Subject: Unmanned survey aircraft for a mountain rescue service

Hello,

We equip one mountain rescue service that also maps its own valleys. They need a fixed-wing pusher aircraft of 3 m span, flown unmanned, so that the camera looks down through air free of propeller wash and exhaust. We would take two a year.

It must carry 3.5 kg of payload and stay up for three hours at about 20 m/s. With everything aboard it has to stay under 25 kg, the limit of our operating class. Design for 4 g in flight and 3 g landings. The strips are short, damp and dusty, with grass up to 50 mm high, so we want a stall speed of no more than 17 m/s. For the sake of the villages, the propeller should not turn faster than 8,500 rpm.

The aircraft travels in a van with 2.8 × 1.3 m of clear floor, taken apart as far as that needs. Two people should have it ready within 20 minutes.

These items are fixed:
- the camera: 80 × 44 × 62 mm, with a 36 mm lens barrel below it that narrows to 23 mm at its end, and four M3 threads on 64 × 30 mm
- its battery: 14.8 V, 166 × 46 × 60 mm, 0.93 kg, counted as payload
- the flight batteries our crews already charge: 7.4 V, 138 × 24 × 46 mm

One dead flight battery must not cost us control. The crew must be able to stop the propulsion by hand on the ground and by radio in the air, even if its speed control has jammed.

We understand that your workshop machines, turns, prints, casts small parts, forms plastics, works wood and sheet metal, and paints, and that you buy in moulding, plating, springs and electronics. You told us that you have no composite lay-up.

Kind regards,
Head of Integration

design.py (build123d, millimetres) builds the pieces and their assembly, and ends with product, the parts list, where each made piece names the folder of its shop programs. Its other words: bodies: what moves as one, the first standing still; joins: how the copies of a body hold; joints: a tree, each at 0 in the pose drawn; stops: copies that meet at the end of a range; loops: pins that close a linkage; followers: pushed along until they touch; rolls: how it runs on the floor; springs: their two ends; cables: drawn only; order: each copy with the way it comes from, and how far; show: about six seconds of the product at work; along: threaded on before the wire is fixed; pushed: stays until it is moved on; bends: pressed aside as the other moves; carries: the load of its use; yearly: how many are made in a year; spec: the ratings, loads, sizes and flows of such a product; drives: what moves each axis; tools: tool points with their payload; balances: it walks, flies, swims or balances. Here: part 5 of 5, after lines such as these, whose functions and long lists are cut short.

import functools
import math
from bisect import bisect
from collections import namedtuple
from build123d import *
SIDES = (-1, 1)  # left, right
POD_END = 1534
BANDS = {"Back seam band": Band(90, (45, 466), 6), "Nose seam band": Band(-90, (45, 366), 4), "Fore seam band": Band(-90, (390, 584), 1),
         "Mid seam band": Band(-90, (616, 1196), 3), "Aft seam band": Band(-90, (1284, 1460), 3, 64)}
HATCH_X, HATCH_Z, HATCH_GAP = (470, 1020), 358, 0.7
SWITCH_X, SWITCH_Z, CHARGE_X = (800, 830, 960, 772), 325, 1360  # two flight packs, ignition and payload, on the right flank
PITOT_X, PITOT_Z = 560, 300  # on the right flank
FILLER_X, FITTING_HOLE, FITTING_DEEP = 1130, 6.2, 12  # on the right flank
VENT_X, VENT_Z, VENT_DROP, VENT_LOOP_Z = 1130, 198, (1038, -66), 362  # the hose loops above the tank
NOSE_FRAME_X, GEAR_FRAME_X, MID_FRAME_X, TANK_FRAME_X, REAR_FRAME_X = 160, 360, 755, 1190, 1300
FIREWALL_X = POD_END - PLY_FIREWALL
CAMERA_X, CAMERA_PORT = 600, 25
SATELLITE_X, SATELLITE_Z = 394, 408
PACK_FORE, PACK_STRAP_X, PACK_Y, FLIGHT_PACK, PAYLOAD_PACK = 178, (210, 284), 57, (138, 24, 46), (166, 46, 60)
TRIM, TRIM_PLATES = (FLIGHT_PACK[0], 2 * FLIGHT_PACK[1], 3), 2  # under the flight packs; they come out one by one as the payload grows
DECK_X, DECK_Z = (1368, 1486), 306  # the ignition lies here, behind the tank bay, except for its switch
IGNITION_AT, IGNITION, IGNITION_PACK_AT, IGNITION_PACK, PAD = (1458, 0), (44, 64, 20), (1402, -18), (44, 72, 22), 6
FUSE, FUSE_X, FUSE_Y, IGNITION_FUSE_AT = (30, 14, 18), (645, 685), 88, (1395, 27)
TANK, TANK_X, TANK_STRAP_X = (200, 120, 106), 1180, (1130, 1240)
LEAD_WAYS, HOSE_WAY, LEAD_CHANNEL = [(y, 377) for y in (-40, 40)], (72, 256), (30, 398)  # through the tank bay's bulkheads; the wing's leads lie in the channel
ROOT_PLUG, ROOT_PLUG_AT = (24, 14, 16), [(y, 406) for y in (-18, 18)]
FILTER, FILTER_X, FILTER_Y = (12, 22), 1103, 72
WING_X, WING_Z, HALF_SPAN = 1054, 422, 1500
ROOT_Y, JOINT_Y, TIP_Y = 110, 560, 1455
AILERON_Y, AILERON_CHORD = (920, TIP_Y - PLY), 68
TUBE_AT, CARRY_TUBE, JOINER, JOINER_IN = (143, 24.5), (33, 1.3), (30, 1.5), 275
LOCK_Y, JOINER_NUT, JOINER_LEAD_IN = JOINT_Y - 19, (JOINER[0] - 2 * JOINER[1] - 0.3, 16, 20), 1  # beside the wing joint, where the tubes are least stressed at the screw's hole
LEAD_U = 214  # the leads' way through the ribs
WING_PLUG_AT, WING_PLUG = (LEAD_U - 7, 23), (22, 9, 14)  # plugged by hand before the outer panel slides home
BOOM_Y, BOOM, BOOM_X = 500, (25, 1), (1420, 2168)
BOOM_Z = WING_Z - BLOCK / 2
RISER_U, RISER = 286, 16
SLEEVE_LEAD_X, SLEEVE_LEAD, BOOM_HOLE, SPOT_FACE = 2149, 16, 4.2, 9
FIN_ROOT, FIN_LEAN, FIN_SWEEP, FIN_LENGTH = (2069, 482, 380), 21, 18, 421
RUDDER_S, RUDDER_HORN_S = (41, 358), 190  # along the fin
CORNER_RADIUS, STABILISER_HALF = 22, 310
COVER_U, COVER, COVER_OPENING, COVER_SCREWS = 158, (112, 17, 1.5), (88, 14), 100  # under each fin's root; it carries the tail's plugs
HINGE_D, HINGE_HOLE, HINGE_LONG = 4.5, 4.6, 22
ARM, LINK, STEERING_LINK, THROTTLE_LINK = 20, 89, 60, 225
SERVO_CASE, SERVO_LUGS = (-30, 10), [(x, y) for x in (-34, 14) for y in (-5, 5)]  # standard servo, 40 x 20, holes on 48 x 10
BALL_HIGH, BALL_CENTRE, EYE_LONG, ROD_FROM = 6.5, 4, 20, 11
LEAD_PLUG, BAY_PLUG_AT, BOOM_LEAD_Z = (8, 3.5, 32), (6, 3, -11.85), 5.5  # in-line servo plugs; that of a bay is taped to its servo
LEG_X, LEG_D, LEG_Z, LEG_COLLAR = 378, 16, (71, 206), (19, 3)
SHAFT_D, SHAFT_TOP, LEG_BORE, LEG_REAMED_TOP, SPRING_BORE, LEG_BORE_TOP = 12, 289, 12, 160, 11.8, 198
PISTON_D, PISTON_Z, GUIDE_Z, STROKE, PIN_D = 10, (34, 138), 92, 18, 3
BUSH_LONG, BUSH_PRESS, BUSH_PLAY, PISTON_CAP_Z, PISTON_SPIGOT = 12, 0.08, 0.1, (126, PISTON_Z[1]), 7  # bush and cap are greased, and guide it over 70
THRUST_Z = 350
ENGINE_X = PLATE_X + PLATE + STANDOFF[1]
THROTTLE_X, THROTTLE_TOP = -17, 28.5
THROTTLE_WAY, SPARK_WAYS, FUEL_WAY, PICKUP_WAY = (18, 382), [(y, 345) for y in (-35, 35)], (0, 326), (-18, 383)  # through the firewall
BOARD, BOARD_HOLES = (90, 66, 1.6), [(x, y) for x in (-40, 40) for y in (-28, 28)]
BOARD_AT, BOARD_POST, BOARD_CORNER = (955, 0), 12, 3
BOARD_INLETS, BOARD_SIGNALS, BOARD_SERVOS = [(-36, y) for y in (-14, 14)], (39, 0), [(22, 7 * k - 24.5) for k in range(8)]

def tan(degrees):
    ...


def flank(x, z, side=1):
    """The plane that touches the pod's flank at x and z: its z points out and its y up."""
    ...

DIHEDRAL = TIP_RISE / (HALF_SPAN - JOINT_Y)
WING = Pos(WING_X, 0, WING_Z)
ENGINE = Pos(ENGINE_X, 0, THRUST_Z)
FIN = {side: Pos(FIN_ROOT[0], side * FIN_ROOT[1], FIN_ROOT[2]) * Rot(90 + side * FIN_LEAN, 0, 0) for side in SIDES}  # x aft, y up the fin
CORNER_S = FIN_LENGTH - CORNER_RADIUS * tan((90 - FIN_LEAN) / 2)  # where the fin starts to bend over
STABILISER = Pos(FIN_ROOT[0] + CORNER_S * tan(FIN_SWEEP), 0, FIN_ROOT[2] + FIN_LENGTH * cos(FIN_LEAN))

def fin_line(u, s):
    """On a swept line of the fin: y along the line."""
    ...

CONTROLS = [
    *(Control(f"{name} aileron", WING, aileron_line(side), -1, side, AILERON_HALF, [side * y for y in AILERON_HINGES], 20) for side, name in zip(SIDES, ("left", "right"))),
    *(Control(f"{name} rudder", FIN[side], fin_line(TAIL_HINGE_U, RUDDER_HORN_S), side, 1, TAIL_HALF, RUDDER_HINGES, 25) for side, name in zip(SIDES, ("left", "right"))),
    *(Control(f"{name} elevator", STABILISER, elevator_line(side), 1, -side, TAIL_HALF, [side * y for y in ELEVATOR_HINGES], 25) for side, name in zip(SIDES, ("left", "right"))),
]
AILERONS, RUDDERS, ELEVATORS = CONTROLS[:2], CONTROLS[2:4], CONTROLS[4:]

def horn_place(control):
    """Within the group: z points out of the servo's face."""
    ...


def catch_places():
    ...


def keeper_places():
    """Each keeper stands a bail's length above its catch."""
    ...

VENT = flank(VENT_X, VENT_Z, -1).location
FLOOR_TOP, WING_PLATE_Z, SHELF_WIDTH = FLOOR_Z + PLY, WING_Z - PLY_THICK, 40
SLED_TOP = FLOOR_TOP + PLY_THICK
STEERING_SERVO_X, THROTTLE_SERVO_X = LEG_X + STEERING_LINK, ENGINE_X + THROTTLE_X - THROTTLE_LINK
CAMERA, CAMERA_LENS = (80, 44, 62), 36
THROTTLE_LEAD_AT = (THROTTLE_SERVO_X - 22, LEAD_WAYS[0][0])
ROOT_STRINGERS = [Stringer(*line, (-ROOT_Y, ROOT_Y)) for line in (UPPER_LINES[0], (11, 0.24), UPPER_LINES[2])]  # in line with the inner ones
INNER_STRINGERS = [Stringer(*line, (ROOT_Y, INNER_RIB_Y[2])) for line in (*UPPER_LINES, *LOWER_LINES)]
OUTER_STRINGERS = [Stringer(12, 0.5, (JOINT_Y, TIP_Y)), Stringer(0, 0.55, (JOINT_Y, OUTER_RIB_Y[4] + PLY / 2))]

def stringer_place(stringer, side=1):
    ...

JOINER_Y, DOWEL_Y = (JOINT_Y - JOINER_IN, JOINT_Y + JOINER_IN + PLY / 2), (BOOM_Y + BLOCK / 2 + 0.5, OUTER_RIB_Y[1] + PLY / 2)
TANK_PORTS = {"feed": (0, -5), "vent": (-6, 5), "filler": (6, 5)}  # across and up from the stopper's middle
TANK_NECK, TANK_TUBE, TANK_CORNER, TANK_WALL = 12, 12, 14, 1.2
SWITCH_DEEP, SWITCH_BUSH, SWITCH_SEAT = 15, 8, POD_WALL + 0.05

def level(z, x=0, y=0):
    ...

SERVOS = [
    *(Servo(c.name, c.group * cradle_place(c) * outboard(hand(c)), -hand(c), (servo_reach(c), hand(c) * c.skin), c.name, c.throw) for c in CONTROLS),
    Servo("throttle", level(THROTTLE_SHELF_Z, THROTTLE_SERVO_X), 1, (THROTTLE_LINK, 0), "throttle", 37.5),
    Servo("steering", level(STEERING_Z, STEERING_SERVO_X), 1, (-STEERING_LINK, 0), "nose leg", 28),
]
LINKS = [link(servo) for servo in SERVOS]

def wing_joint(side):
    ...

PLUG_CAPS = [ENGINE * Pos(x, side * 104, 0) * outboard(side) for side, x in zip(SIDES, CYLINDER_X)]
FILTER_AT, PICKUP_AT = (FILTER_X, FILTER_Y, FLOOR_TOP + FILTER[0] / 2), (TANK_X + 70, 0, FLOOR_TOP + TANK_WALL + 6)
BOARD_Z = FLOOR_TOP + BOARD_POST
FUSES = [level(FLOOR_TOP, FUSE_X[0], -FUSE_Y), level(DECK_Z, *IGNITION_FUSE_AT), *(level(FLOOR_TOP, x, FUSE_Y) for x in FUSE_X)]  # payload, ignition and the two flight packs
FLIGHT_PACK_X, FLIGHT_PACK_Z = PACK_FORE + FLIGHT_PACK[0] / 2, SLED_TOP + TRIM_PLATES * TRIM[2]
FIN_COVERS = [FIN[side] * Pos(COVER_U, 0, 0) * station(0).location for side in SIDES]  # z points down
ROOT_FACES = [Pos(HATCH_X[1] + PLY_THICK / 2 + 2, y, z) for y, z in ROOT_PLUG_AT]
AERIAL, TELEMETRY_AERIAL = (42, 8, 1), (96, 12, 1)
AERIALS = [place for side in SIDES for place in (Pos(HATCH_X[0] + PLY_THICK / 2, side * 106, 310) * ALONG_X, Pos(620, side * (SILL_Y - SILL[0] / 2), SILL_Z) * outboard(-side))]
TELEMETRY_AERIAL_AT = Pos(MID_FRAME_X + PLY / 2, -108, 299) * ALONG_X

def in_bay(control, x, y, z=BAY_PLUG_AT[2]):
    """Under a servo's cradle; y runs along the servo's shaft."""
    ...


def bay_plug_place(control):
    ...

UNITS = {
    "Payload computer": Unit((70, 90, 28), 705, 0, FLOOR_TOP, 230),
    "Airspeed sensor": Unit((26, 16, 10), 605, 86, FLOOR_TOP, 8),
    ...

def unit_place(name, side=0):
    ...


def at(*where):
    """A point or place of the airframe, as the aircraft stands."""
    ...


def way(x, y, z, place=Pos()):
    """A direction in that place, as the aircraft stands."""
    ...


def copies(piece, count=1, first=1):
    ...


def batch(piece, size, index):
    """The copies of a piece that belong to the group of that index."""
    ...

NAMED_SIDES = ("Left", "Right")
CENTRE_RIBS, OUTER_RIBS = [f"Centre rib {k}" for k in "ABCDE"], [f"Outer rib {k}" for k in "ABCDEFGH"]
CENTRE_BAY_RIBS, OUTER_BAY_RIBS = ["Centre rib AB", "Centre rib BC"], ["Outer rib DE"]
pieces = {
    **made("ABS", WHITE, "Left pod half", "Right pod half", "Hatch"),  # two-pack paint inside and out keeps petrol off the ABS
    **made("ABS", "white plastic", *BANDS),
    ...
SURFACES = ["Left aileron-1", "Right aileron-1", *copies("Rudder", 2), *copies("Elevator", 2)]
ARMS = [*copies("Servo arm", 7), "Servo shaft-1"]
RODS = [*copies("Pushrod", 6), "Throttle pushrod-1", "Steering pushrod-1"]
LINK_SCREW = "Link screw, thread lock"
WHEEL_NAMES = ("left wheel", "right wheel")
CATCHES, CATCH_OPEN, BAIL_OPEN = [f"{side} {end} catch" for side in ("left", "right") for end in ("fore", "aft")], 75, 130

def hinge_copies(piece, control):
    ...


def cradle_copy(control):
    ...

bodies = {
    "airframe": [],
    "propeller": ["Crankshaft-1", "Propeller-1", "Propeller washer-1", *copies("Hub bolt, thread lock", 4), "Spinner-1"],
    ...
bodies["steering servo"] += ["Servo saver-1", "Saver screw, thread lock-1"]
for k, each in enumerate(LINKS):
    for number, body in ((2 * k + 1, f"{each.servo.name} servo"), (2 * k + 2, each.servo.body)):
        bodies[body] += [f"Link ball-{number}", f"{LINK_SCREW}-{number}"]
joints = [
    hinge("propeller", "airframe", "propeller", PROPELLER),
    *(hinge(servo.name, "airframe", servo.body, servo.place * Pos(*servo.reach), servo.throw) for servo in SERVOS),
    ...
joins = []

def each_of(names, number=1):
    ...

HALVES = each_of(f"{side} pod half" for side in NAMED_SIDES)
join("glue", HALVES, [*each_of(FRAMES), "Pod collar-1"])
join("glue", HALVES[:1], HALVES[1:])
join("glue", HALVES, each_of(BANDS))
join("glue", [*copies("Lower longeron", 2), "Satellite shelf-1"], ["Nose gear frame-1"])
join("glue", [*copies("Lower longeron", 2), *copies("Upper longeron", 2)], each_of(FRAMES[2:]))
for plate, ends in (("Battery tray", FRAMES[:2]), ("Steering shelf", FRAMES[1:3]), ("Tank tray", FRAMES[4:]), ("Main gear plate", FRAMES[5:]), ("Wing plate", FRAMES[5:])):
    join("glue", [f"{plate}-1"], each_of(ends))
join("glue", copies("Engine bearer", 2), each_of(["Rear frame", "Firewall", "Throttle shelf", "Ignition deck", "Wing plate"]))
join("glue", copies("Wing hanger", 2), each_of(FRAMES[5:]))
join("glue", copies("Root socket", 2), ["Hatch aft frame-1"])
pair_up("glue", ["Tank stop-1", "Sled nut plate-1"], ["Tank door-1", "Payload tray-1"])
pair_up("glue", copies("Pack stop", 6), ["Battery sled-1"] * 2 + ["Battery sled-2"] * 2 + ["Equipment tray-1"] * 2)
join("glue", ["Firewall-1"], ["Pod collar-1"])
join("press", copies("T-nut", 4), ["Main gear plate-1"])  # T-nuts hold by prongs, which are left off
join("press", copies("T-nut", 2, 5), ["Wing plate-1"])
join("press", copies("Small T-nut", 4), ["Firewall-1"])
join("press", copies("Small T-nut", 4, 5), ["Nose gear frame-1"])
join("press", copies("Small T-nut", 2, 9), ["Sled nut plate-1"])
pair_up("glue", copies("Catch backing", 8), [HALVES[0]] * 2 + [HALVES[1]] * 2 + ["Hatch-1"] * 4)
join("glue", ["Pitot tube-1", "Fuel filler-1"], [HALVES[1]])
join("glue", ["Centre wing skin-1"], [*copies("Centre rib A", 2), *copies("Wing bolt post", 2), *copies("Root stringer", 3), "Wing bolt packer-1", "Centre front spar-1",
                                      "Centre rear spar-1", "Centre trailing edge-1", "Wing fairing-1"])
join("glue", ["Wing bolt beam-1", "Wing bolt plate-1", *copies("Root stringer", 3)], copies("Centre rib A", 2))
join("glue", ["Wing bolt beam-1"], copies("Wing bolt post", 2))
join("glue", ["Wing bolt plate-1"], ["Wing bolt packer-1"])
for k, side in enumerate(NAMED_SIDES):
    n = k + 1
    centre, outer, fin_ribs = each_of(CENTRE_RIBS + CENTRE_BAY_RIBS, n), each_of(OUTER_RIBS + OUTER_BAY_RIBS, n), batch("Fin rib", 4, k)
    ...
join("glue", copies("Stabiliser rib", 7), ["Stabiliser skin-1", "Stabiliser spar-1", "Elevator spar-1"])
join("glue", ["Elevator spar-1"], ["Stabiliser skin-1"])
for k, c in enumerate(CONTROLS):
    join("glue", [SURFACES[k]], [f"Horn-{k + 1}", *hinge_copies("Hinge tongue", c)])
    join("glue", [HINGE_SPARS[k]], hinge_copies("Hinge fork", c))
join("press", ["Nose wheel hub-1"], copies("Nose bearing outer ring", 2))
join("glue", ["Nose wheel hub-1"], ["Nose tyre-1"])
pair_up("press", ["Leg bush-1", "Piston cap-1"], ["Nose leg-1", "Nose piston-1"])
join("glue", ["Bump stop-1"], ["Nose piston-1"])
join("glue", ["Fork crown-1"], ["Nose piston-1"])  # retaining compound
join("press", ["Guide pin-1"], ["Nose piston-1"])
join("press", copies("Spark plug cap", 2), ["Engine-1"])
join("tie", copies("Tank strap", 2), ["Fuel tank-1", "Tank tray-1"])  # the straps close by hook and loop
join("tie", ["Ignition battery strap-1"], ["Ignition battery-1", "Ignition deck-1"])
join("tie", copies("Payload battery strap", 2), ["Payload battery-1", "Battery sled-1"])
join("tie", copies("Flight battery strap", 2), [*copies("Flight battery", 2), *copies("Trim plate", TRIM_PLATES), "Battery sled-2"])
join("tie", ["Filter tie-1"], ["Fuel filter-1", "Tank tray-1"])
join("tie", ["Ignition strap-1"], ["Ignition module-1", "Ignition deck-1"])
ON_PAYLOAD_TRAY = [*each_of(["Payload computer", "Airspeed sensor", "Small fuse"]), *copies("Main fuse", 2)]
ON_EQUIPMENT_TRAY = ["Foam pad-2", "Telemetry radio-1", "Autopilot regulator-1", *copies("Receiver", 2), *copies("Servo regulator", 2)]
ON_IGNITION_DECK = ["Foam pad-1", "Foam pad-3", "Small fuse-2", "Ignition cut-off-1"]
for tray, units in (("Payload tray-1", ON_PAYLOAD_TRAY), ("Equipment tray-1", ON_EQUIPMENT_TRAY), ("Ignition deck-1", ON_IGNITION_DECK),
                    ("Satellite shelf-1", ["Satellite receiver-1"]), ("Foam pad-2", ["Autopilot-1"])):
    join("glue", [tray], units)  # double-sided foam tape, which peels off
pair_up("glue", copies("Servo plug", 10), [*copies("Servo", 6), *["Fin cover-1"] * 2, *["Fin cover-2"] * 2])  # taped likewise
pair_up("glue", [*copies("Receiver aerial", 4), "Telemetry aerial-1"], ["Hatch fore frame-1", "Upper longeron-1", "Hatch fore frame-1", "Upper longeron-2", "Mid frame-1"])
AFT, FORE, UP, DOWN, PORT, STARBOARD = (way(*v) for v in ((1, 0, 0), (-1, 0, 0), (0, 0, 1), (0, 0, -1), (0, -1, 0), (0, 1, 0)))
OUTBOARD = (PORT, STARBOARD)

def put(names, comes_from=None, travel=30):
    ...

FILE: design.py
def put_along(name, *moves):
    """The moves lead from its place outward."""
    return {"put": [name], "path": [[round(v * math.hypot(*move), 3) for v in way(*move)] for move in moves]}


def strapped(names):
    """Hook-and-loop straps and ties are led through their slots and drawn tight."""
    return {"put": names, "in_place": "tied"}


def group(name, steps, comes_from=None, travel=30):
    """Built aside, and then put."""
    return [{"group": name, "steps": steps}, put(f"@{name}", comes_from, travel)]


def servo_steps(k):
    shaft = way(0, 0, 1, SERVOS[k].place)
    return [put([f"Servo-{k + 1}", ARMS[k]], shaft, 40), put(batch("Servo screw", 4, k), shaft, 12)]


def link_steps(k, comes_from=None, travel=10):
    steps = [put(RODS[k])]
    for n, end in ((2 * k + 1, way(-1, 0, 0, LINKS[k].near)), (2 * k + 2, way(1, 0, 0, LINKS[k].near))):
        steps += [put(f"Pushrod lock nut-{n}", end, 12), put([f"Ball link-{n}", f"Link ball-{n}"], end, 12)]
    return group(LINKS[k].name, steps, comes_from or way(0, 0, 1, LINKS[k].near), travel)


def link_screws(k):
    return put(batch(LINK_SCREW, 2, k), way(0, 0, 1, LINKS[k].near), 12)


def control_steps(k):
    """Hinges a surface on, sets its servo into the skin and links the two."""
    c = CONTROLS[k]
    aft, fore, out = way(1, 0, 0, c.group * c.line), way(-1, 0, 0, c.group * c.line), way(0, 0, 1, c.group * horn_place(c))
    hinges = [put(list(halves), fore, 26) for halves in zip(hinge_copies("Hinge fork", c), hinge_copies("Hinge tongue", c))]
    return [
        {"group": c.name, "steps": [put(SURFACES[k]), put(f"Horn-{k + 1}", fore, 32), *hinges]},
        {"put": [f"@{c.name}"], "path": [[round(v * (HINGE_LONG - 1), 3) for v in aft], [round(v * AILERON_CHORD, 3) for v in AFT if c in AILERONS] or aft]},
        *group(f"{c.name} servo", [put(cradle_copy(c)), put([f"Servo-{k + 1}", ARMS[k]], out, 25), servo_steps(k)[1],
                                    put(f"Servo plug-{k + 1}", [-v for v in out], 5)], out, 18),
        put(batch("Cradle screw", 4, k), out, 12), *link_steps(k), link_screws(k),
    ]


def wheel_steps(kind, k, back):
    bearing = lambda n, side: put([f"{kind} bearing outer ring-{n}", f"{kind} bearing inner ring-{n}"], side, 15)
    return [put(f"{kind} wheel hub-{k + 1}"), put(f"{kind} tyre-{k + 1}", back, 28), bearing(2 * k + 2, [-v for v in back]),
            put(f"{kind} bearing spacer-{k + 1}", back, 20), bearing(2 * k + 1, back)]


def pod_steps():
    steps = [
        put("Nose gear frame-1"), put(copies("Small T-nut", 4, 5), FORE, 8), put(copies("Steering bearing block", 2), AFT), put(copies("Block bolt", 4), AFT, 40),
        put("Battery tray-1", FORE, 10), put("Nose frame-1", FORE, 10), put(["Steering shelf-1", "Satellite shelf-1"], AFT), put("Satellite receiver-1", UP, 10),
        *group("nose leg", [
            put("Nose leg-1"), put("Nose spring-1", DOWN, 130), *group("piston", [put("Nose piston-1"), put("Piston cap-1", UP, 10), put("Bump stop-1", UP, 10)], DOWN, 120),
            put("Leg bush-1", DOWN, 52), put("Guide pin-1", STARBOARD, 20), put("Fork crown-1", DOWN, 20),
            put("Fork plate-1", PORT, 10), put(copies("Fork bolt", 2), PORT, 42), put("Nose axle bolt-1", PORT, 42), put("Nose axle spacer-2", STARBOARD, 42),
            *group("nose wheel", wheel_steps("Nose", 0, STARBOARD), STARBOARD, 40), put("Nose axle spacer-1", STARBOARD, 22),
            put("Fork plate-2", STARBOARD, 15), put([*copies("Fork nut", 2), "Nose axle nut-1"], STARBOARD, 12)], DOWN, 110),
        put("Steering arm-1", UP), put("Steering bolt-1", PORT, 27), put("Steering nut-1", STARBOARD, 8),
        *servo_steps(7), put("Servo saver-1", UP, 10), put("Saver screw, thread lock-1", UP, 10), *link_steps(7), link_screws(7),
        put("Hatch fore frame-1", AFT, 10), put(copies("Lower longeron", 2), AFT, 120), put("Mid frame-1", AFT, 555),
        *group("front bulkhead", [put("Hatch aft frame-1"), put(copies("Bulkhead grommet", 2), AFT, 10),
                                  *(put([f"Root socket-{n}", f"Root plug-{n}"], AFT, 20) for n in (1, 2))], AFT, 290),
        put("Tank tray-1", AFT, 10), *group("tank frame", [put("Tank frame-1"), put(copies("Wing hanger", 2), FORE, 120)], AFT, 160),
        *group("main gear plate", [put("Main gear plate-1"), put(copies("T-nut", 4), UP, 8)], AFT, 10),
        *group("rear bulkhead", [put("Rear frame-1"), put(copies("Bulkhead grommet", 3, 3), AFT, 10)], AFT, 10),
        put("Upper longeron-1", PORT, 15), put("Upper longeron-2", STARBOARD, 15),
        put(["Receiver aerial-1", "Receiver aerial-3", "Telemetry aerial-1"], AFT, 5), put("Receiver aerial-2", STARBOARD, 5), put("Receiver aerial-4", PORT, 5),
        put("Fuel filter-1", UP, 20), strapped(["Filter tie-1"]),
        {**put_along("Fuel tank-1", (-290, 0, 0), (0, 0, 240)), "put": ["Fuel tank-1", "Fuel pickup-1"]}, strapped(copies("Tank strap", 2)),
        *group("engine box", [put("Engine bearer-1"), *group("throttle shelf", [put("Throttle shelf-1"), *servo_steps(6)], STARBOARD, 10),
                              *group("ignition deck", [put("Ignition deck-1"), put(ON_IGNITION_DECK, UP), put(["Ignition module-1", "Ignition battery-1"], UP),
                                                       strapped(["Ignition strap-1", "Ignition battery strap-1"])], STARBOARD, 10),
                              put("Engine bearer-2", STARBOARD, 10)], AFT, 10),
        *group("firewall", [put("Firewall-1"), put(copies("Small T-nut", 4), FORE, 8), put([*copies("Firewall grommet", 2), *copies("Spark lead grommet", 2)], AFT, 14)], AFT, 12),
        *group("wing plate", [put("Wing plate-1"), put(copies("T-nut", 2, 5), DOWN, 8)], UP, 10), put("Pod collar-1", AFT, 75),
        put("Back seam band-1", UP, 10), put(each_of(BANDS)[1:], DOWN, 10),
    ]
    for k, half in enumerate(HALVES):
        fittings = [put(["Pitot tube-1", "Fuel filler-1"], STARBOARD, 20)]
        for n, (name, x) in enumerate(zip([*copies("Toggle switch", 4), "Charge socket-1"], (*SWITCH_X, CHARGE_X)), 1):
            wall = flank(x, SWITCH_Z).location
            fittings += [put(name, way(0, 0, -1, wall), 25), put(f"Switch nut-{n}", way(0, 0, 1, wall), 20)]
        fittings = fittings if k else [put("Vent grommet-1", way(0, 0, 1, VENT), 8)]
        steps += group(half[:-2].lower(), [put(half), put(batch("Catch backing", 2, k), OUTBOARD[1 - k], 130), *fittings], OUTBOARD[k], 130)
    steps += [put("Main gear bow-1", DOWN), put(copies("Gear bolt, thread lock", 4), DOWN)]
    for k, name in enumerate(WHEEL_NAMES):
        axle = [put(f"Main axle bolt-{k + 1}", OUTBOARD[k], 42), put(f"Main axle spacer-{k + 1}", OUTBOARD[1 - k], 22)]
        steps += [*group(name, [*wheel_steps("Main", k, OUTBOARD[1 - k]), *axle], OUTBOARD[k], 20), put(f"Main axle nut-{k + 1}", OUTBOARD[1 - k], 12)]
    return steps


def engine_steps():
    screws = "Engine screw, thread lock"
    return [
        put(copies("Rubber mount", 4), AFT, 15),
        *group("engine plate", [put("Engine plate-1"), put(copies("Engine standoff", 4), AFT, 10), put(copies(screws, 4), FORE, 18)], AFT, 10),
        put(copies("Mount screw, thread lock", 4), AFT, 15), *link_steps(6, AFT, THROTTLE_LINK + 30), put(f"{LINK_SCREW}-13", UP, 12),
        *group("engine", [put(["Engine-1", "Crankshaft-1"]), put(["Carburettor-1", "Throttle lever-1"], FORE, 10), put(copies("Carburettor screw, thread lock", 2), FORE, 42),
                          put("Spark plug cap-1", PORT, 20), put("Spark plug cap-2", STARBOARD, 20)], AFT, 45),
        put(copies(screws, 4, 5), AFT, 18), put(f"{LINK_SCREW}-14", UP, 12), put(copies("Muffler", 2), DOWN, 20), put(copies("Muffler screw, thread lock", 4), DOWN, 48),
    ]


def stringer_step(name, stringer, side=1):
    return put(name, way(0, 0, 1, stringer_place(stringer, side)), 8)


def centre_wing_steps():
    steps = [put("Centre rib A-1"), put(["Wing bolt beam-1", "Wing bolt plate-1"], STARBOARD, 10), put("Centre rib A-2", STARBOARD, 10),
             put([*copies("Wing bolt post", 2), "Wing bolt packer-1"], DOWN, 25), put(["Centre front spar-1", "Centre rear spar-1"], DOWN, 50),
             put([name for n in (1, 2) for name in each_of(CENTRE_RIBS[1:] + CENTRE_BAY_RIBS, n)], UP, 50),
             *(stringer_step(name, each) for name, each in zip(copies("Root stringer", 3), ROOT_STRINGERS)),
             *(stringer_step(name, each, side) for k, side in enumerate(SIDES) for name, each in zip(batch("Inner stringer", 6, k), INNER_STRINGERS)),
             put(["Centre trailing edge-1", *copies("Inner trailing edge", 2)], AFT, 10),
             *(put([f"Wing socket-{k + 1}", f"Wing plug-{k + 1}"], OUTBOARD[1 - k], 20) for k in (0, 1)),
             put("Carry-through tube-1", STARBOARD, 2 * JOINT_Y + 10), put("Centre wing skin-1", STARBOARD, JOINT_Y + ROOT_Y + 30),
             *(put(f"{side} inner wing skin-1", OUTBOARD[k], JOINT_Y - ROOT_Y + 30) for k, side in enumerate(NAMED_SIDES)),
             put(copies("Boom block", 2), DOWN, 15), put("Wing fairing-1", UP)]
    return [*group("centre wing", steps, UP, 70), put(copies("Wing bolt washer", 4), UP, 45), put([*copies("Front wing bolt, nylon patch", 2), *copies("Wing bolt, nylon patch", 2)], UP, 75)]


def outer_wing_steps(k):
    n, side = k + 1, NAMED_SIDES[k]
    lower, upper = batch("Main spar cap", 2, k)
    steps = [put(lower), put(f"Main spar web-{n}", UP, 10), put(each_of(OUTER_RIBS + OUTER_BAY_RIBS, n), UP, 45), put(upper, UP, 10), stringer_step(f"Upper outer stringer-{n}", OUTER_STRINGERS[0], SIDES[k]),
             put([f"Outer front spar-{n}", f"Lower outer stringer-{n}"], DOWN, 45), put(f"Outer trailing edge-{n}", AFT, 10),
             put(f"Aileron spar-{n}", DOWN, 25), put(f"Wing servo frame-{n}", DOWN, 10), put([f"Wing joiner-{n}", f"Wing dowel-{n}"], OUTBOARD[1 - k], JOINER_IN + 10),
             put(f"Joiner nut-{n}", OUTBOARD[1 - k], LOCK_Y + JOINER_NUT[2] / 2 - JOINER_Y[0] + 5),
             put(f"{side} outer wing skin-1", way(0, SIDES[k], DIHEDRAL), TIP_Y - JOINT_Y + 10), put(f"{side} wing tip-1", OUTBOARD[k], 10), *control_steps(k)]
    return [*group(f"{side.lower()} outer wing", steps, OUTBOARD[k], JOINER_IN + 10), put(f"Joiner screw, nylon patch-{n}", DOWN, 20)]


def fin_steps(k):
    n, side, line = k + 1, NAMED_SIDES[k], FIN[SIDES[k]] * RUDDERS[k].line
    up, down, ribs = way(0, 1, 0, line), way(0, -1, 0, line), batch("Fin rib", 4, k)
    return [put(f"Fin spar-{n}"), put(ribs[1], down, 200), put(ribs[0], down, 140), put(f"Tail servo frame-{n}", way(0, 0, SIDES[k], line), 15), put(ribs[2], up, 150),
            put(ribs[3], up, 90), put(f"Rudder spar-{n}", way(1, 0, 0, line), 10), put(f"{side} fin skin-1", up, 420), *control_steps(2 + k),
            put(f"{side} fin root-1", down, 30), put(batch("Fin insert", 2, k), OUTBOARD[k], 12), put(f"{side} tail corner-1", up, 30)]


def fin_cover_steps(k):
    """With the tail bolted on, the boom's leads are pushed from its open end into the fin's root, and plugged together below it."""
    down = way(0, 0, 1, FIN_COVERS[k])
    return [*group(f"{NAMED_SIDES[k].lower()} fin cover", [put(f"Fin cover-{k + 1}"), put(batch("Servo plug", 2, 3 + k), [-v for v in down], 5)], down, 12),
            put(batch("Cover screw", 2, k), down, 8)]


def tail_steps():
    ribs = copies("Stabiliser rib", 7)
    steps = [put("Stabiliser spar-1"), put(ribs[4], PORT, 320), put(ribs[5], PORT, 255), put(ribs[6], STARBOARD, 255),
             put(ribs[1], PORT, 190), put(ribs[0], PORT, 100), put(ribs[3], STARBOARD, 190), put(ribs[2], STARBOARD, 100),
             put(copies("Tail servo frame", 2, 3), UP, 15), put("Elevator spar-1", AFT, 10),
             put("Stabiliser skin-1", STARBOARD, 2 * STABILISER_HALF + 10),
             *control_steps(4), *control_steps(5), *group("left fin", fin_steps(0), PORT, 30), *group("right fin", fin_steps(1), STARBOARD, 30)]
    booms = []
    for k, side in enumerate(NAMED_SIDES):
        n = k + 1
        booms += [*group(f"{side.lower()} boom", [put(f"Boom-{n}"), put(batch("Crush tube", 4, k), OUTBOARD[k], 26), put(f"Boom sleeve-{n}", AFT, 110)], AFT, 170),
                  put(batch("Boom bolt washer", 2, k), OUTBOARD[k], 10), put(batch("Boom bolt", 2, k), OUTBOARD[k], 52),
                  put(batch("Boom bolt washer", 2, k + 2), OUTBOARD[1 - k], 15), put(batch("Boom nut", 2, k), OUTBOARD[1 - k], 15)]
    return [*booms, *group("tail", steps, AFT, 120), *(put(batch("Fin bolt, thread lock", 2, k), OUTBOARD[k], 42) for k in (0, 1)),
            *fin_cover_steps(0), *fin_cover_steps(1), *(put_along(f"Boom plug-{k + 1}", (7.5, 0, 0), (0, 40 * side, 0)) for k, side in enumerate(SIDES))]


def sled_steps(k, load, straps):
    """Loaded and strapped at the bench; then down through the hatch, forward over the trays, down onto the floor and home."""
    name = f"{NAMED_SIDES[k].lower()} sled"
    return [{"group": name, "steps": [put(f"Battery sled-{k + 1}"), put(batch("Pack stop", 2, k), UP, 10), *(put(each, UP, 35) for each in load), strapped(straps)]},
            put_along(f"@{name}", (100, 0, 0), (0, 0, 35), (230, 0, 0), (0, 0, 230)), put(f"Sled screw, nylon patch-{k + 1}", UP, 20)]


def equipment_steps():
    catches = [(k, catch, way(0, 0, 1, keeper)) for k, (catch, keeper) in enumerate(zip(catch_places(), keeper_places()))]
    return [
        put_along("Door gasket-1", (-20, 0, 0), (0, 0, 250)),
        {"group": "tank door", "steps": [put("Tank door-1"), put("Tank stop-1", AFT, 10)]}, put_along("@tank door", (-80, 0, 0), (0, 0, 250)), put(copies("Door screw", 6), FORE, 12),
        *group("payload tray", [put("Payload tray-1"), *group("sled nuts", [put("Sled nut plate-1"), put(copies("Small T-nut", 2, 9), DOWN, 8)], DOWN, 10),
                                put("Survey camera-1", UP, 55), put(copies("Camera screw, thread lock", 4), DOWN, 12), put(ON_PAYLOAD_TRAY, UP)], UP, 300),
        *group("equipment tray", [put("Equipment tray-1"), put(copies("Board post", 4), UP), put(copies("Board screw, thread lock", 4), DOWN, 10), put("Servo power board-1", UP),
                                  put(copies("Board screw, thread lock", 4, 5), UP, 10), put([*ON_EQUIPMENT_TRAY, *copies("Pack stop", 2, 5)], UP), put("Autopilot-1", UP)], UP, 250),
        put(copies("Tray screw", 8), UP, 12),
        *sled_steps(0, ["Payload battery-1"], copies("Payload battery strap", 2)),
        *sled_steps(1, [*copies("Trim plate", TRIM_PLATES), *copies("Flight battery", 2)], copies("Flight battery strap", 2)),
        *group("hatch", [put("Hatch-1"), put(copies("Catch backing", 2, 5), STARBOARD, 20), put(copies("Catch backing", 2, 7), PORT, 20),
                         *(step for k, _, out in catches for step in (put(f"Hatch keeper-{k + 1}", out, 10), put(batch("Catch screw", 2, k + 4), out, 10)))], UP, 120),
        *(step for k, place, _ in catches for step in (
            {"put": each_of(["Hatch catch", "Catch lever", "Catch bail"], k + 1), "path": [[round(v * far, 3) for v in way(*to, place)] for to, far in (((0, 1, 0.15), 1.8), ((0, 0, 1), 12))]},
            put(batch("Catch screw", 2, k), way(0, 0, 1, place), 10))),
    ]


order = [
    *pod_steps(), *engine_steps(), *centre_wing_steps(), *tail_steps(), *outer_wing_steps(0), *outer_wing_steps(1),
    put("Propeller-1", AFT, 50), put("Propeller washer-1", AFT), put(copies("Hub bolt, thread lock", 4), AFT, 38), put("Spinner-1", AFT, 25), *equipment_steps(),
]

# ---- Cables and hoses
# Hoses are pushed over their barbs and wired on; here they end at the barbs' tips
LEAD_D, POWER_D, HOSE_D, IGNITION_LEAD_D = 4, 4.5, 5, 3  # leads are sheathed, with two or three cores
BOARD_TOP, COAX_D, SIGNAL_D = BOARD_Z + BOARD[2], 1.2, 2


def cable(d, finish, *corners):
    """Straight runs between the corners, with bends of a little over three diameters."""
    corners = [p.position if isinstance(p, Location) else Vector(p) for p in corners]
    runs = [(b - a).normalized() for a, b in zip(corners, corners[1:])]
    points = [(corners[0], runs[0])]
    for corner, before, after in zip(corners[1:], runs, runs[1:]):
        reach = max(3.1 * d * tan(before.get_angle(after) / 2), 2)
        points += [(corner - before * reach, before), (corner + after * reach, after)]
    points.append((corners[-1], runs[-1]))
    points = [(p, run) for k, (p, run) in enumerate(points) if not k or (p - points[k - 1][0]).length > 0.5]
    return {"d": d, "finish": finish, "through": [["airframe", at(*p), way(*run)] for p, run in points]}


def top_of(name, dx=0, dy=0, side=0):
    return (unit_place(name, side) * Pos(dx, dy, UNITS[name].size[2])).position


def over(point, z):
    return point.X, point.Y, z


def arch(d, finish, start, end, z):
    """From the top of one unit to the top of another."""
    return cable(d, finish, start, over(start, z), over(end, z), end)


def on_board(place):
    return Vector(BOARD_AT[0] + place[0], BOARD_AT[1] + place[1], BOARD_TOP)


def switch_terminal(k, dx):
    return (flank(SWITCH_X[k], SWITCH_Z).location * Pos(dx, 0, -SWITCH_SEAT - SWITCH_DEEP)).position


def from_switch(k, dx, end, y, z=SWITCH_Z):
    start = switch_terminal(k, dx)
    return start, (start.X, y, start.Z), over(end, z), end


def root_pin(side, pin, back):
    """Behind the root's plug (1) or socket (-1); pins 0 to 2 run from the middle outward."""
    return (ROOT_FACES[side > 0] * Pos(back * ROOT_PLUG[2], side * 7 * (pin - 1), 0)).position


def to_the_root(side, pin, u):
    """From inside the centre wing down into the pod, and in a slack bight to the root's plug, which is reached with the wing lifted."""
    end, z = root_pin(side, pin, 1), WING_PLUG_AT[1]
    return (WING * Pos(u, side * 440, z), WING * Pos(u, end.Y, z), (WING_X + u, end.Y, end.Z), (TANK_FRAME_X - 25, end.Y, end.Z), (TANK_FRAME_X - 25, end.Y, 360),
            (end.X + 45, end.Y, 360), (end.X + 45, end.Y, end.Z), end)


def from_bay(control):
    """From the plug on a servo, in a bight that lets the servo be lifted out and unplugged."""
    x, y, _ = BAY_PLUG_AT
    return [in_bay(control, *at) for at in ((x - LEAD_PLUG[2], y), (-44, y), (-44, -35), (-15, -35), (-15, -62))]


def in_fin_root(side, w, fore, *corners):
    """Through corners (x, s, offset) in a fin's root, and in a bight to one end of a plug on its cover."""
    plug = COVER_U - fore * LEAD_PLUG[2] / 2
    turn = plug - fore * 18
    return [FIN[side] * Pos(x, s, w * off) for x, s, off in (*corners, (turn, 31, corners[-1][2]), (turn, LEAD_PLUG[0] / 2, 3), (plug, LEAD_PLUG[0] / 2, 3))]


def down_the_boom(side, high):
    """From the root's plug through the centre wing, the block and the boom, above or below its crush tubes, to the plug in the fin's root."""
    y, z = side * (BOOM_Y + high * 2), BOOM_Z + high * BOOM_LEAD_Z
    riser, lead_u = WING_X + RISER_U - high * 3, LEAD_U + 3.5 + high * 3.5
    return (*to_the_root(side, 1 if high > 0 else 2, lead_u)[::-1], (WING_X + lead_u, y, WING_Z + 23), (riser, y, WING_Z + 23), (riser, y, z),
            (SLEEVE_LEAD_X - 7, side * BOOM_Y, z), (SLEEVE_LEAD_X + 8, side * (BOOM_Y - 26), z), *in_fin_root(side, high * side, -1, (140, 31, 2.1)))


def fuse_terminal(k, end, dy=0):
    return (FUSES[k] * Pos(end * FUSE[0] / 4, dy, FUSE[2])).position


def fuse_to_switch(fuse_number, switch_number, z, y):
    """It runs aft at that height, and turns to the switch at that y."""
    start, end = fuse_terminal(fuse_number, 1), switch_terminal(switch_number, 4)
    return start, over(start, z), (end.X, y, z), (end.X, y + 30, end.Z), end


def tank_port(name, inside=False):
    y, z = TANK_PORTS[name]
    return Vector(TANK_X - TANK[0] / 2 + (TANK_TUBE if inside else -TANK_NECK - TANK_TUBE), y, FLOOR_TOP + TANK[2] / 2 + z)


# Supply:
#   7.4 V, two 5 Ah packs, each through its 15 A fuse, toggle switch and 6.5 V 10 A regulator to inlets J1 and J2 of the servo power board.
#   6 V servo rail, 10 A from each inlet through Schottky diodes; eight servos, 2.5 A each at stall, on plugs J4 to J11.
#   5 V, 3 A, from both of those switches through its own regulator: autopilot, receivers, telemetry, satellite receiver, airspeed sensor.
#   7.2 V, 1 A, 5 Ah ignition pack, five hours for the tank's four: through its 3 A fuse, the third switch and the optical cut-off in series
#     to the ignition module. All but the switch lie behind the tank bay, 550 from the receivers, and the pack is charged at a socket there.
#     The plus core runs from the fuse holder to the switch ahead of the wing and back, in one lead.
#   14.8 V, 1 A, payload pack, through its 3 A fuse and the fourth switch to the image computer, which feeds the camera.
#   Each pack plugs into its fuse holder; those on the sleds come out to be charged. Plus and minus share one twisted lead; switches break the plus core only.
# Control: aerials by coax to the receivers and the telemetry radio, and these to the autopilot; autopilot by a ribbon to J3; from there one three-core lead
#   to each servo, whose potentiometer and driver are inside it. Those of wing and tail part at the wing's root, at the outer panels, under the fins and at each servo.
#   The Hall sensor on the crankcase times the ignition module, which fires both plugs.
# Stop: the third switch by hand, or the cut-off by radio from the second receiver; either stops the engine even if the throttle jams.
SERVO_LEAD, RED, BLACK, FUEL = "#d06010 plastic", "red plastic", "black rubber", "#e8d020 plastic"
cables = [cable(LEAD_D, SERVO_LEAD, in_bay(c, SERVO_CASE[1], -22, -7), in_bay(c, 20, -22), in_bay(c, 48, -22), in_bay(c, 48, BAY_PLUG_AT[1]), bay_plug_place(c)) for c in CONTROLS]
for k, (side, aileron, rudder_control, elevator_control) in enumerate(zip(SIDES, AILERONS, RUDDERS, ELEVATORS)):
    bight = [wing_joint(side) * Pos(x, side * y, 0) for x, y in ((-32, 170), (-32, 110), (50, 110), (50, 50), (0, 50), (0, WING_PLUG[2]))]  # lets the panel stand 80 off
    cables += [
        cable(LEAD_D, SERVO_LEAD, *from_bay(aileron), WING * Pos(166, side * 1000, 22), *bight),
        cable(LEAD_D, SERVO_LEAD, wing_joint(side) * Pos(0, -side * WING_PLUG[2], 0), *to_the_root(side, 0, WING_PLUG_AT[0])),
        cable(LEAD_D, SERVO_LEAD, *from_bay(rudder_control), FIN[side] * fin_line(150, 75) * level(side * 3), *in_fin_root(side, side, 1, (172, 31, 5))),
        cable(LEAD_D, SERVO_LEAD, *from_bay(elevator_control), STABILISER * Pos(150, side * 290, -2), FIN[side] * Pos(172 + CORNER_S * tan(FIN_SWEEP), FIN_LENGTH - 2, 0),
              FIN[side] * fin_line(174, RUDDER_S[1] + 10) * level(-side * 4), *in_fin_root(side, -side, 1, (184, 31, 4.4))),
        *(cable(LEAD_D, SERVO_LEAD, *down_the_boom(side, high)) for high in (1, -1)),
    ]
    for pin in range(3):
        start, end = root_pin(side, pin, -1), on_board(BOARD_SERVOS[2 - pin if side < 0 else 5 + pin])
        cables.append(cable(LEAD_D, SERVO_LEAD, start, (end.X, start.Y, start.Z), over(end, 320), end))
    spark, cap_end = SPARK_WAYS[k], (PLUG_CAPS[k] * Pos(-20, 0, 13)).position
    coil = top_of("Ignition module", IGNITION[0] / 2, side * 25) - Vector(0, 0, 7)
    cables.append(cable(HOSE_D, BLACK, coil, coil + Vector(8, 0, 0), (FIREWALL_X - 10, *spark), (POD_END + 12, *spark), (POD_END + 20, side * 78, spark[1]),
                        (POD_END + 42, cap_end.Y, cap_end.Z), cap_end))
    pack = Vector(PACK_FORE + FLIGHT_PACK[0], PACK_Y + side * FLIGHT_PACK[1] / 2, FLIGHT_PACK_Z + 36)
    cables += [
        cable(POWER_D, RED, pack, pack + Vector(170, 0, 0), (590, pack.Y, 296), over(fuse_terminal(3 - k, -1), 296), fuse_terminal(3 - k, -1)),
        cable(POWER_D, RED, *fuse_to_switch(3 - k, k, 300 + 10 * k, 40)),
        cable(LEAD_D, RED, *from_switch(k, 0, top_of("Autopilot regulator", 12, 4 * side), 90, 290)),
        cable(POWER_D, RED, *from_switch(k, -4, top_of("Servo regulator", 16, 0, side), 84)),
        arch(POWER_D, RED, top_of("Servo regulator", -16, 0, side), on_board(BOARD_INLETS[k]), 284 + 6 * k),
        arch(LEAD_D, BLACK, top_of("Receiver", 14, 0, side), top_of("Autopilot", -20, side * 18), 283),
    ]
    for aerial, dx, z in zip(AERIALS[2 * k:2 * k + 2], (-15, -10), (340, 342)):
        start, end = (aerial * level(AERIAL[2])).position, top_of("Receiver", dx, 0, side)
        off = (aerial * level(AERIAL[2] + 7)).position
        cables.append(cable(COAX_D, "grey plastic", start, off, (off.X + 20, side * 97, z), (end.X, side * 97, z), (end.X, side * 97, 277), over(end, 277), end))
steering_plug, throttle_plug = on_board(BOARD_SERVOS[4]), on_board(BOARD_SERVOS[3])
feed, vent, filler, telemetry = tank_port("feed"), tank_port("vent"), tank_port("filler"), (TELEMETRY_AERIAL_AT * level(TELEMETRY_AERIAL[2])).position
pitot_end, camera_top = (flank(PITOT_X, PITOT_Z).location * level(-FITTING_DEEP)).position, Vector(CAMERA_X + 25, 0, FLOOR_TOP + CAMERA[2])
stop_y, signal_y = LEAD_WAYS[1][0] - 1.2, LEAD_WAYS[1][0] + 1.2  # the leads of the hand switch and the cut-off share a grommet

payload_pack, satellite = Vector(PACK_FORE + PAYLOAD_PACK[0], -PACK_Y, SLED_TOP + 44), Vector(SATELLITE_X + 25, 0, SATELLITE_Z + 5)
charge, pickup_end = (flank(CHARGE_X, SWITCH_Z).location * level(-SWITCH_SEAT - SWITCH_DEEP)).position, top_of("Ignition module", IGNITION[0] / 2, -10) - Vector(0, 0, 10)
cables += [
    cable(LEAD_D, SERVO_LEAD, (STEERING_SERVO_X + SERVO_CASE[1], 0, 253), (STEERING_SERVO_X + 22, 0, 253), (STEERING_SERVO_X + 22, 25, 253), (540, 25, 253), (640, 26, 312),
          over(steering_plug, 312), steering_plug),
    cable(LEAD_D, SERVO_LEAD, throttle_plug, over(throttle_plug, 335), (throttle_plug.X, *LEAD_WAYS[0]), (*THROTTLE_LEAD_AT, LEAD_WAYS[0][1]), (*THROTTLE_LEAD_AT, 342),
          (THROTTLE_LEAD_AT[0], -10, 342)),
    arch(1.5, "grey plastic", top_of("Autopilot", 34), on_board(BOARD_SIGNALS), 298),
    arch(SIGNAL_D, RED, top_of("Autopilot regulator", -12), top_of("Autopilot", 34, 18), 274),
    arch(SIGNAL_D, BLACK, top_of("Telemetry radio", 8), top_of("Autopilot", 20, 18), 274),
    cable(COAX_D, "grey plastic", telemetry, telemetry + Vector(7, 0, 0), (telemetry.X + 7, -96, 270), (telemetry.X + 7, 30, 270), over(top_of("Telemetry radio", -18), 270), top_of("Telemetry radio", -18)),
    cable(SIGNAL_D, BLACK, satellite, (HATCH_X[0] + 12, 0, satellite.Z), (HATCH_X[0] + 12, -70, satellite.Z), (520, -97, 366), (780, -97, 366), over(top_of("Autopilot", -34, -10), 290),
          top_of("Autopilot", -34, -10)),
    arch(SIGNAL_D, BLACK, top_of("Airspeed sensor", 8), top_of("Autopilot", -34, 10), 290),
    cable(4, "clear", pitot_end, (pitot_end.X, 86, pitot_end.Z), over(top_of("Airspeed sensor", -6), pitot_end.Z), top_of("Airspeed sensor", -6)),
    cable(POWER_D, RED, payload_pack, (590, -PACK_Y, payload_pack.Z), over(fuse_terminal(0, -1), payload_pack.Z), fuse_terminal(0, -1)),
    cable(POWER_D, RED, *fuse_to_switch(0, 3, 337, 50)),
    cable(POWER_D, RED, *from_switch(3, -4, top_of("Payload computer", 20, 30), 84)),
    arch(LEAD_D, BLACK, camera_top, top_of("Payload computer", -10, 12), 326),
    arch(LEAD_D, RED, top_of("Ignition battery", -14, 16), fuse_terminal(1, -1, -3), 350),
    cable(IGNITION_LEAD_D, RED, fuse_terminal(1, -1, 3), over(fuse_terminal(1, -1, 3), 334), (charge.X + 6, 70, 331), charge),
    arch(IGNITION_LEAD_D, RED, fuse_terminal(1, 1, -3), top_of("Ignition cut-off", -16), 345),
    cable(SIGNAL_D, RED, switch_terminal(2, 0), (SWITCH_X[2], 93, SWITCH_Z), (SWITCH_X[2], 93, LEAD_WAYS[1][1]), (SWITCH_X[2], stop_y, LEAD_WAYS[1][1]),
          (fuse_terminal(1, 1).X, stop_y, LEAD_WAYS[1][1]), fuse_terminal(1, 1, 3)),
    arch(IGNITION_LEAD_D, RED, top_of("Ignition cut-off", 15), top_of("Ignition module", -16, 22), 345),
    cable(SIGNAL_D, BLACK, top_of("Receiver", 4, 6, 1), over(top_of("Receiver", 4, 6, 1), 268), (HATCH_X[1] - 24, 96, 268), (HATCH_X[1] - 24, 96, LEAD_WAYS[1][1]),
          (HATCH_X[1] - 24, signal_y, LEAD_WAYS[1][1]), (top_of("Ignition cut-off", 9).X, signal_y, LEAD_WAYS[1][1]), top_of("Ignition cut-off", 9)),
    cable(LEAD_D, BLACK, ENGINE * Pos(104, 0, 19), ENGINE * Pos(104, 0, PICKUP_WAY[1] - THRUST_Z), (ENGINE_X + 70, *PICKUP_WAY), (pickup_end.X + 20, *PICKUP_WAY),
          pickup_end + Vector(20, 0, 0), pickup_end),
    cable(HOSE_D, FUEL, Vector(PICKUP_AT) - Vector(15, 0, 0), Vector(PICKUP_AT) - Vector(50, 0, 0), tank_port("feed", True) + Vector(25, 0, 0), tank_port("feed", True)),
    cable(HOSE_D, FUEL, feed, feed - Vector(20, 0, 0), (feed.X - 20, FILTER_Y, 282), (feed.X + 12, *FILTER_AT[1:]), Vector(FILTER_AT) - Vector(19, 0, 0)),
    cable(HOSE_D, FUEL, Vector(FILTER_AT) + Vector(19, 0, 0), (1220, *FILTER_AT[1:]), (1270, *HOSE_WAY), (1315, *HOSE_WAY), (1400, 0, DECK_Z - 14), (DECK_X[1] + 8, 0, DECK_Z - 14),
          (FIREWALL_X - 12, *FUEL_WAY), (ENGINE_X + THROTTLE_X - 14, *FUEL_WAY)),
    cable(HOSE_D, FUEL, vent, (VENT_DROP[0], vent.Y, vent.Z), (VENT_DROP[0], vent.Y, VENT_LOOP_Z), (*VENT_DROP, VENT_LOOP_Z), (*VENT_DROP, 222),
          VENT * level(-24), VENT * level(21), (VENT * level(21)).position + Vector(32, 0, 0)),
    cable(HOSE_D, FUEL, filler, filler - Vector(20, 0, 0), (filler.X - 20, 80, 312), (FILLER_X, 80, SWITCH_Z), flank(FILLER_X, SWITCH_Z).location * level(-FITTING_DEEP)),
]


def sticks(roll=0, pitch=0, yaw=0):
    """The six surfaces and the nose wheel for stick movements of -1 to 1; each axis points along its servo's shaft."""
    shares = (-roll, -roll, yaw, yaw, -pitch, pitch)
    return {**{c.name: share * c.throw for c, share in zip(CONTROLS, shares)}, "steering": -yaw * SERVOS[-1].throw}


PAYLOAD_KG = 3.5

product = {
    "name": "Twin-boom pusher UAV, fixed-wing aircraft of 3 m span",
    "yearly": 2,
    "pieces": pieces,
    "bodies": bodies,
    "joins": joins,
    "joints": joints,
    "loops": [{"between": [each.name, each.servo.body], "at": at(each.far * level(BALL_CENTRE)), "axis": way(0, 0, 1, each.far)} for each in LINKS],
    "stops": [{"joint": "nose spring", "at": end, "between": ["Guide pin-1", "Nose leg-1"]} for end in (0, STROKE)],
    "springs": [{"copy": "Nose spring-1", "from": ["nose fork", at(LEG_X, 0, PISTON_CAP_Z[1])], "to": ["nose leg", at(LEG_X, 0, LEG_BORE_TOP)]}],
    "bends": [["Bump stop-1", "Nose leg-1"]],
    "followers": [{"joint": f"{name} bail", "between": [f"Catch bail-{k + 1}", f"Hatch keeper-{k + 1}"], "pushed": True} for k, name in enumerate(CATCHES)],
    "drives": [
        {"joint": "propeller", "by": ["Engine-1", "Crankshaft-1"], "rated": 2.2, "peak": 2.6, "speed": 51000},
        *({"joint": servo.name, "by": [f"Servo-{k + 1}", ARMS[k]], "rated": 1.0, "peak": 2.0, "speed": 400} for k, servo in enumerate(SERVOS)),
    ],
    "tools": [{"on": "Payload tray-1", "at": at(CAMERA_X, 0, FLOOR_TOP), "payload_kg": PAYLOAD_KG}],  # camera, computer, their pack and the trim, 1.9 kg, are part of it
    "carries": [{"on": ["Payload tray-1"], "newtons": round(4 * 9.81 * PAYLOAD_KG)}],  # at 4 g
    "balances": True,
    "rolls": {"along": [-1, 0, 0], "wheels": [["nose wheel", "Nose tyre-1"], ["left wheel", "Main tyre-1"], ["right wheel", "Main tyre-2"]]},
    "cables": cables,
    "order": order,
    "show": [
        {"move": {"propeller": 540, "throttle": -30, **sticks(roll=1, yaw=1)}, "seconds": 1},
        {"move": {"propeller": 1260, **sticks(roll=-1, pitch=-1, yaw=-1)}, "seconds": 1.2},
        {"move": {"propeller": 2160, "throttle": 37, **sticks()}, "seconds": 0.8},
        {"move": {"propeller": 4680, "roll": 500}, "seconds": 1.5, "steady": True},
        {"move": {"propeller": 7200, "roll": 1400, **sticks(pitch=1)}, "seconds": 1.5, "steady": True},
    ],
    "spec": {
        "size": [2500, 3000, None],
        "grams": 16300,
        "volts": 7.4,
        "use": "aircraft, outdoor",
        "rpm": 8500,
    },
}
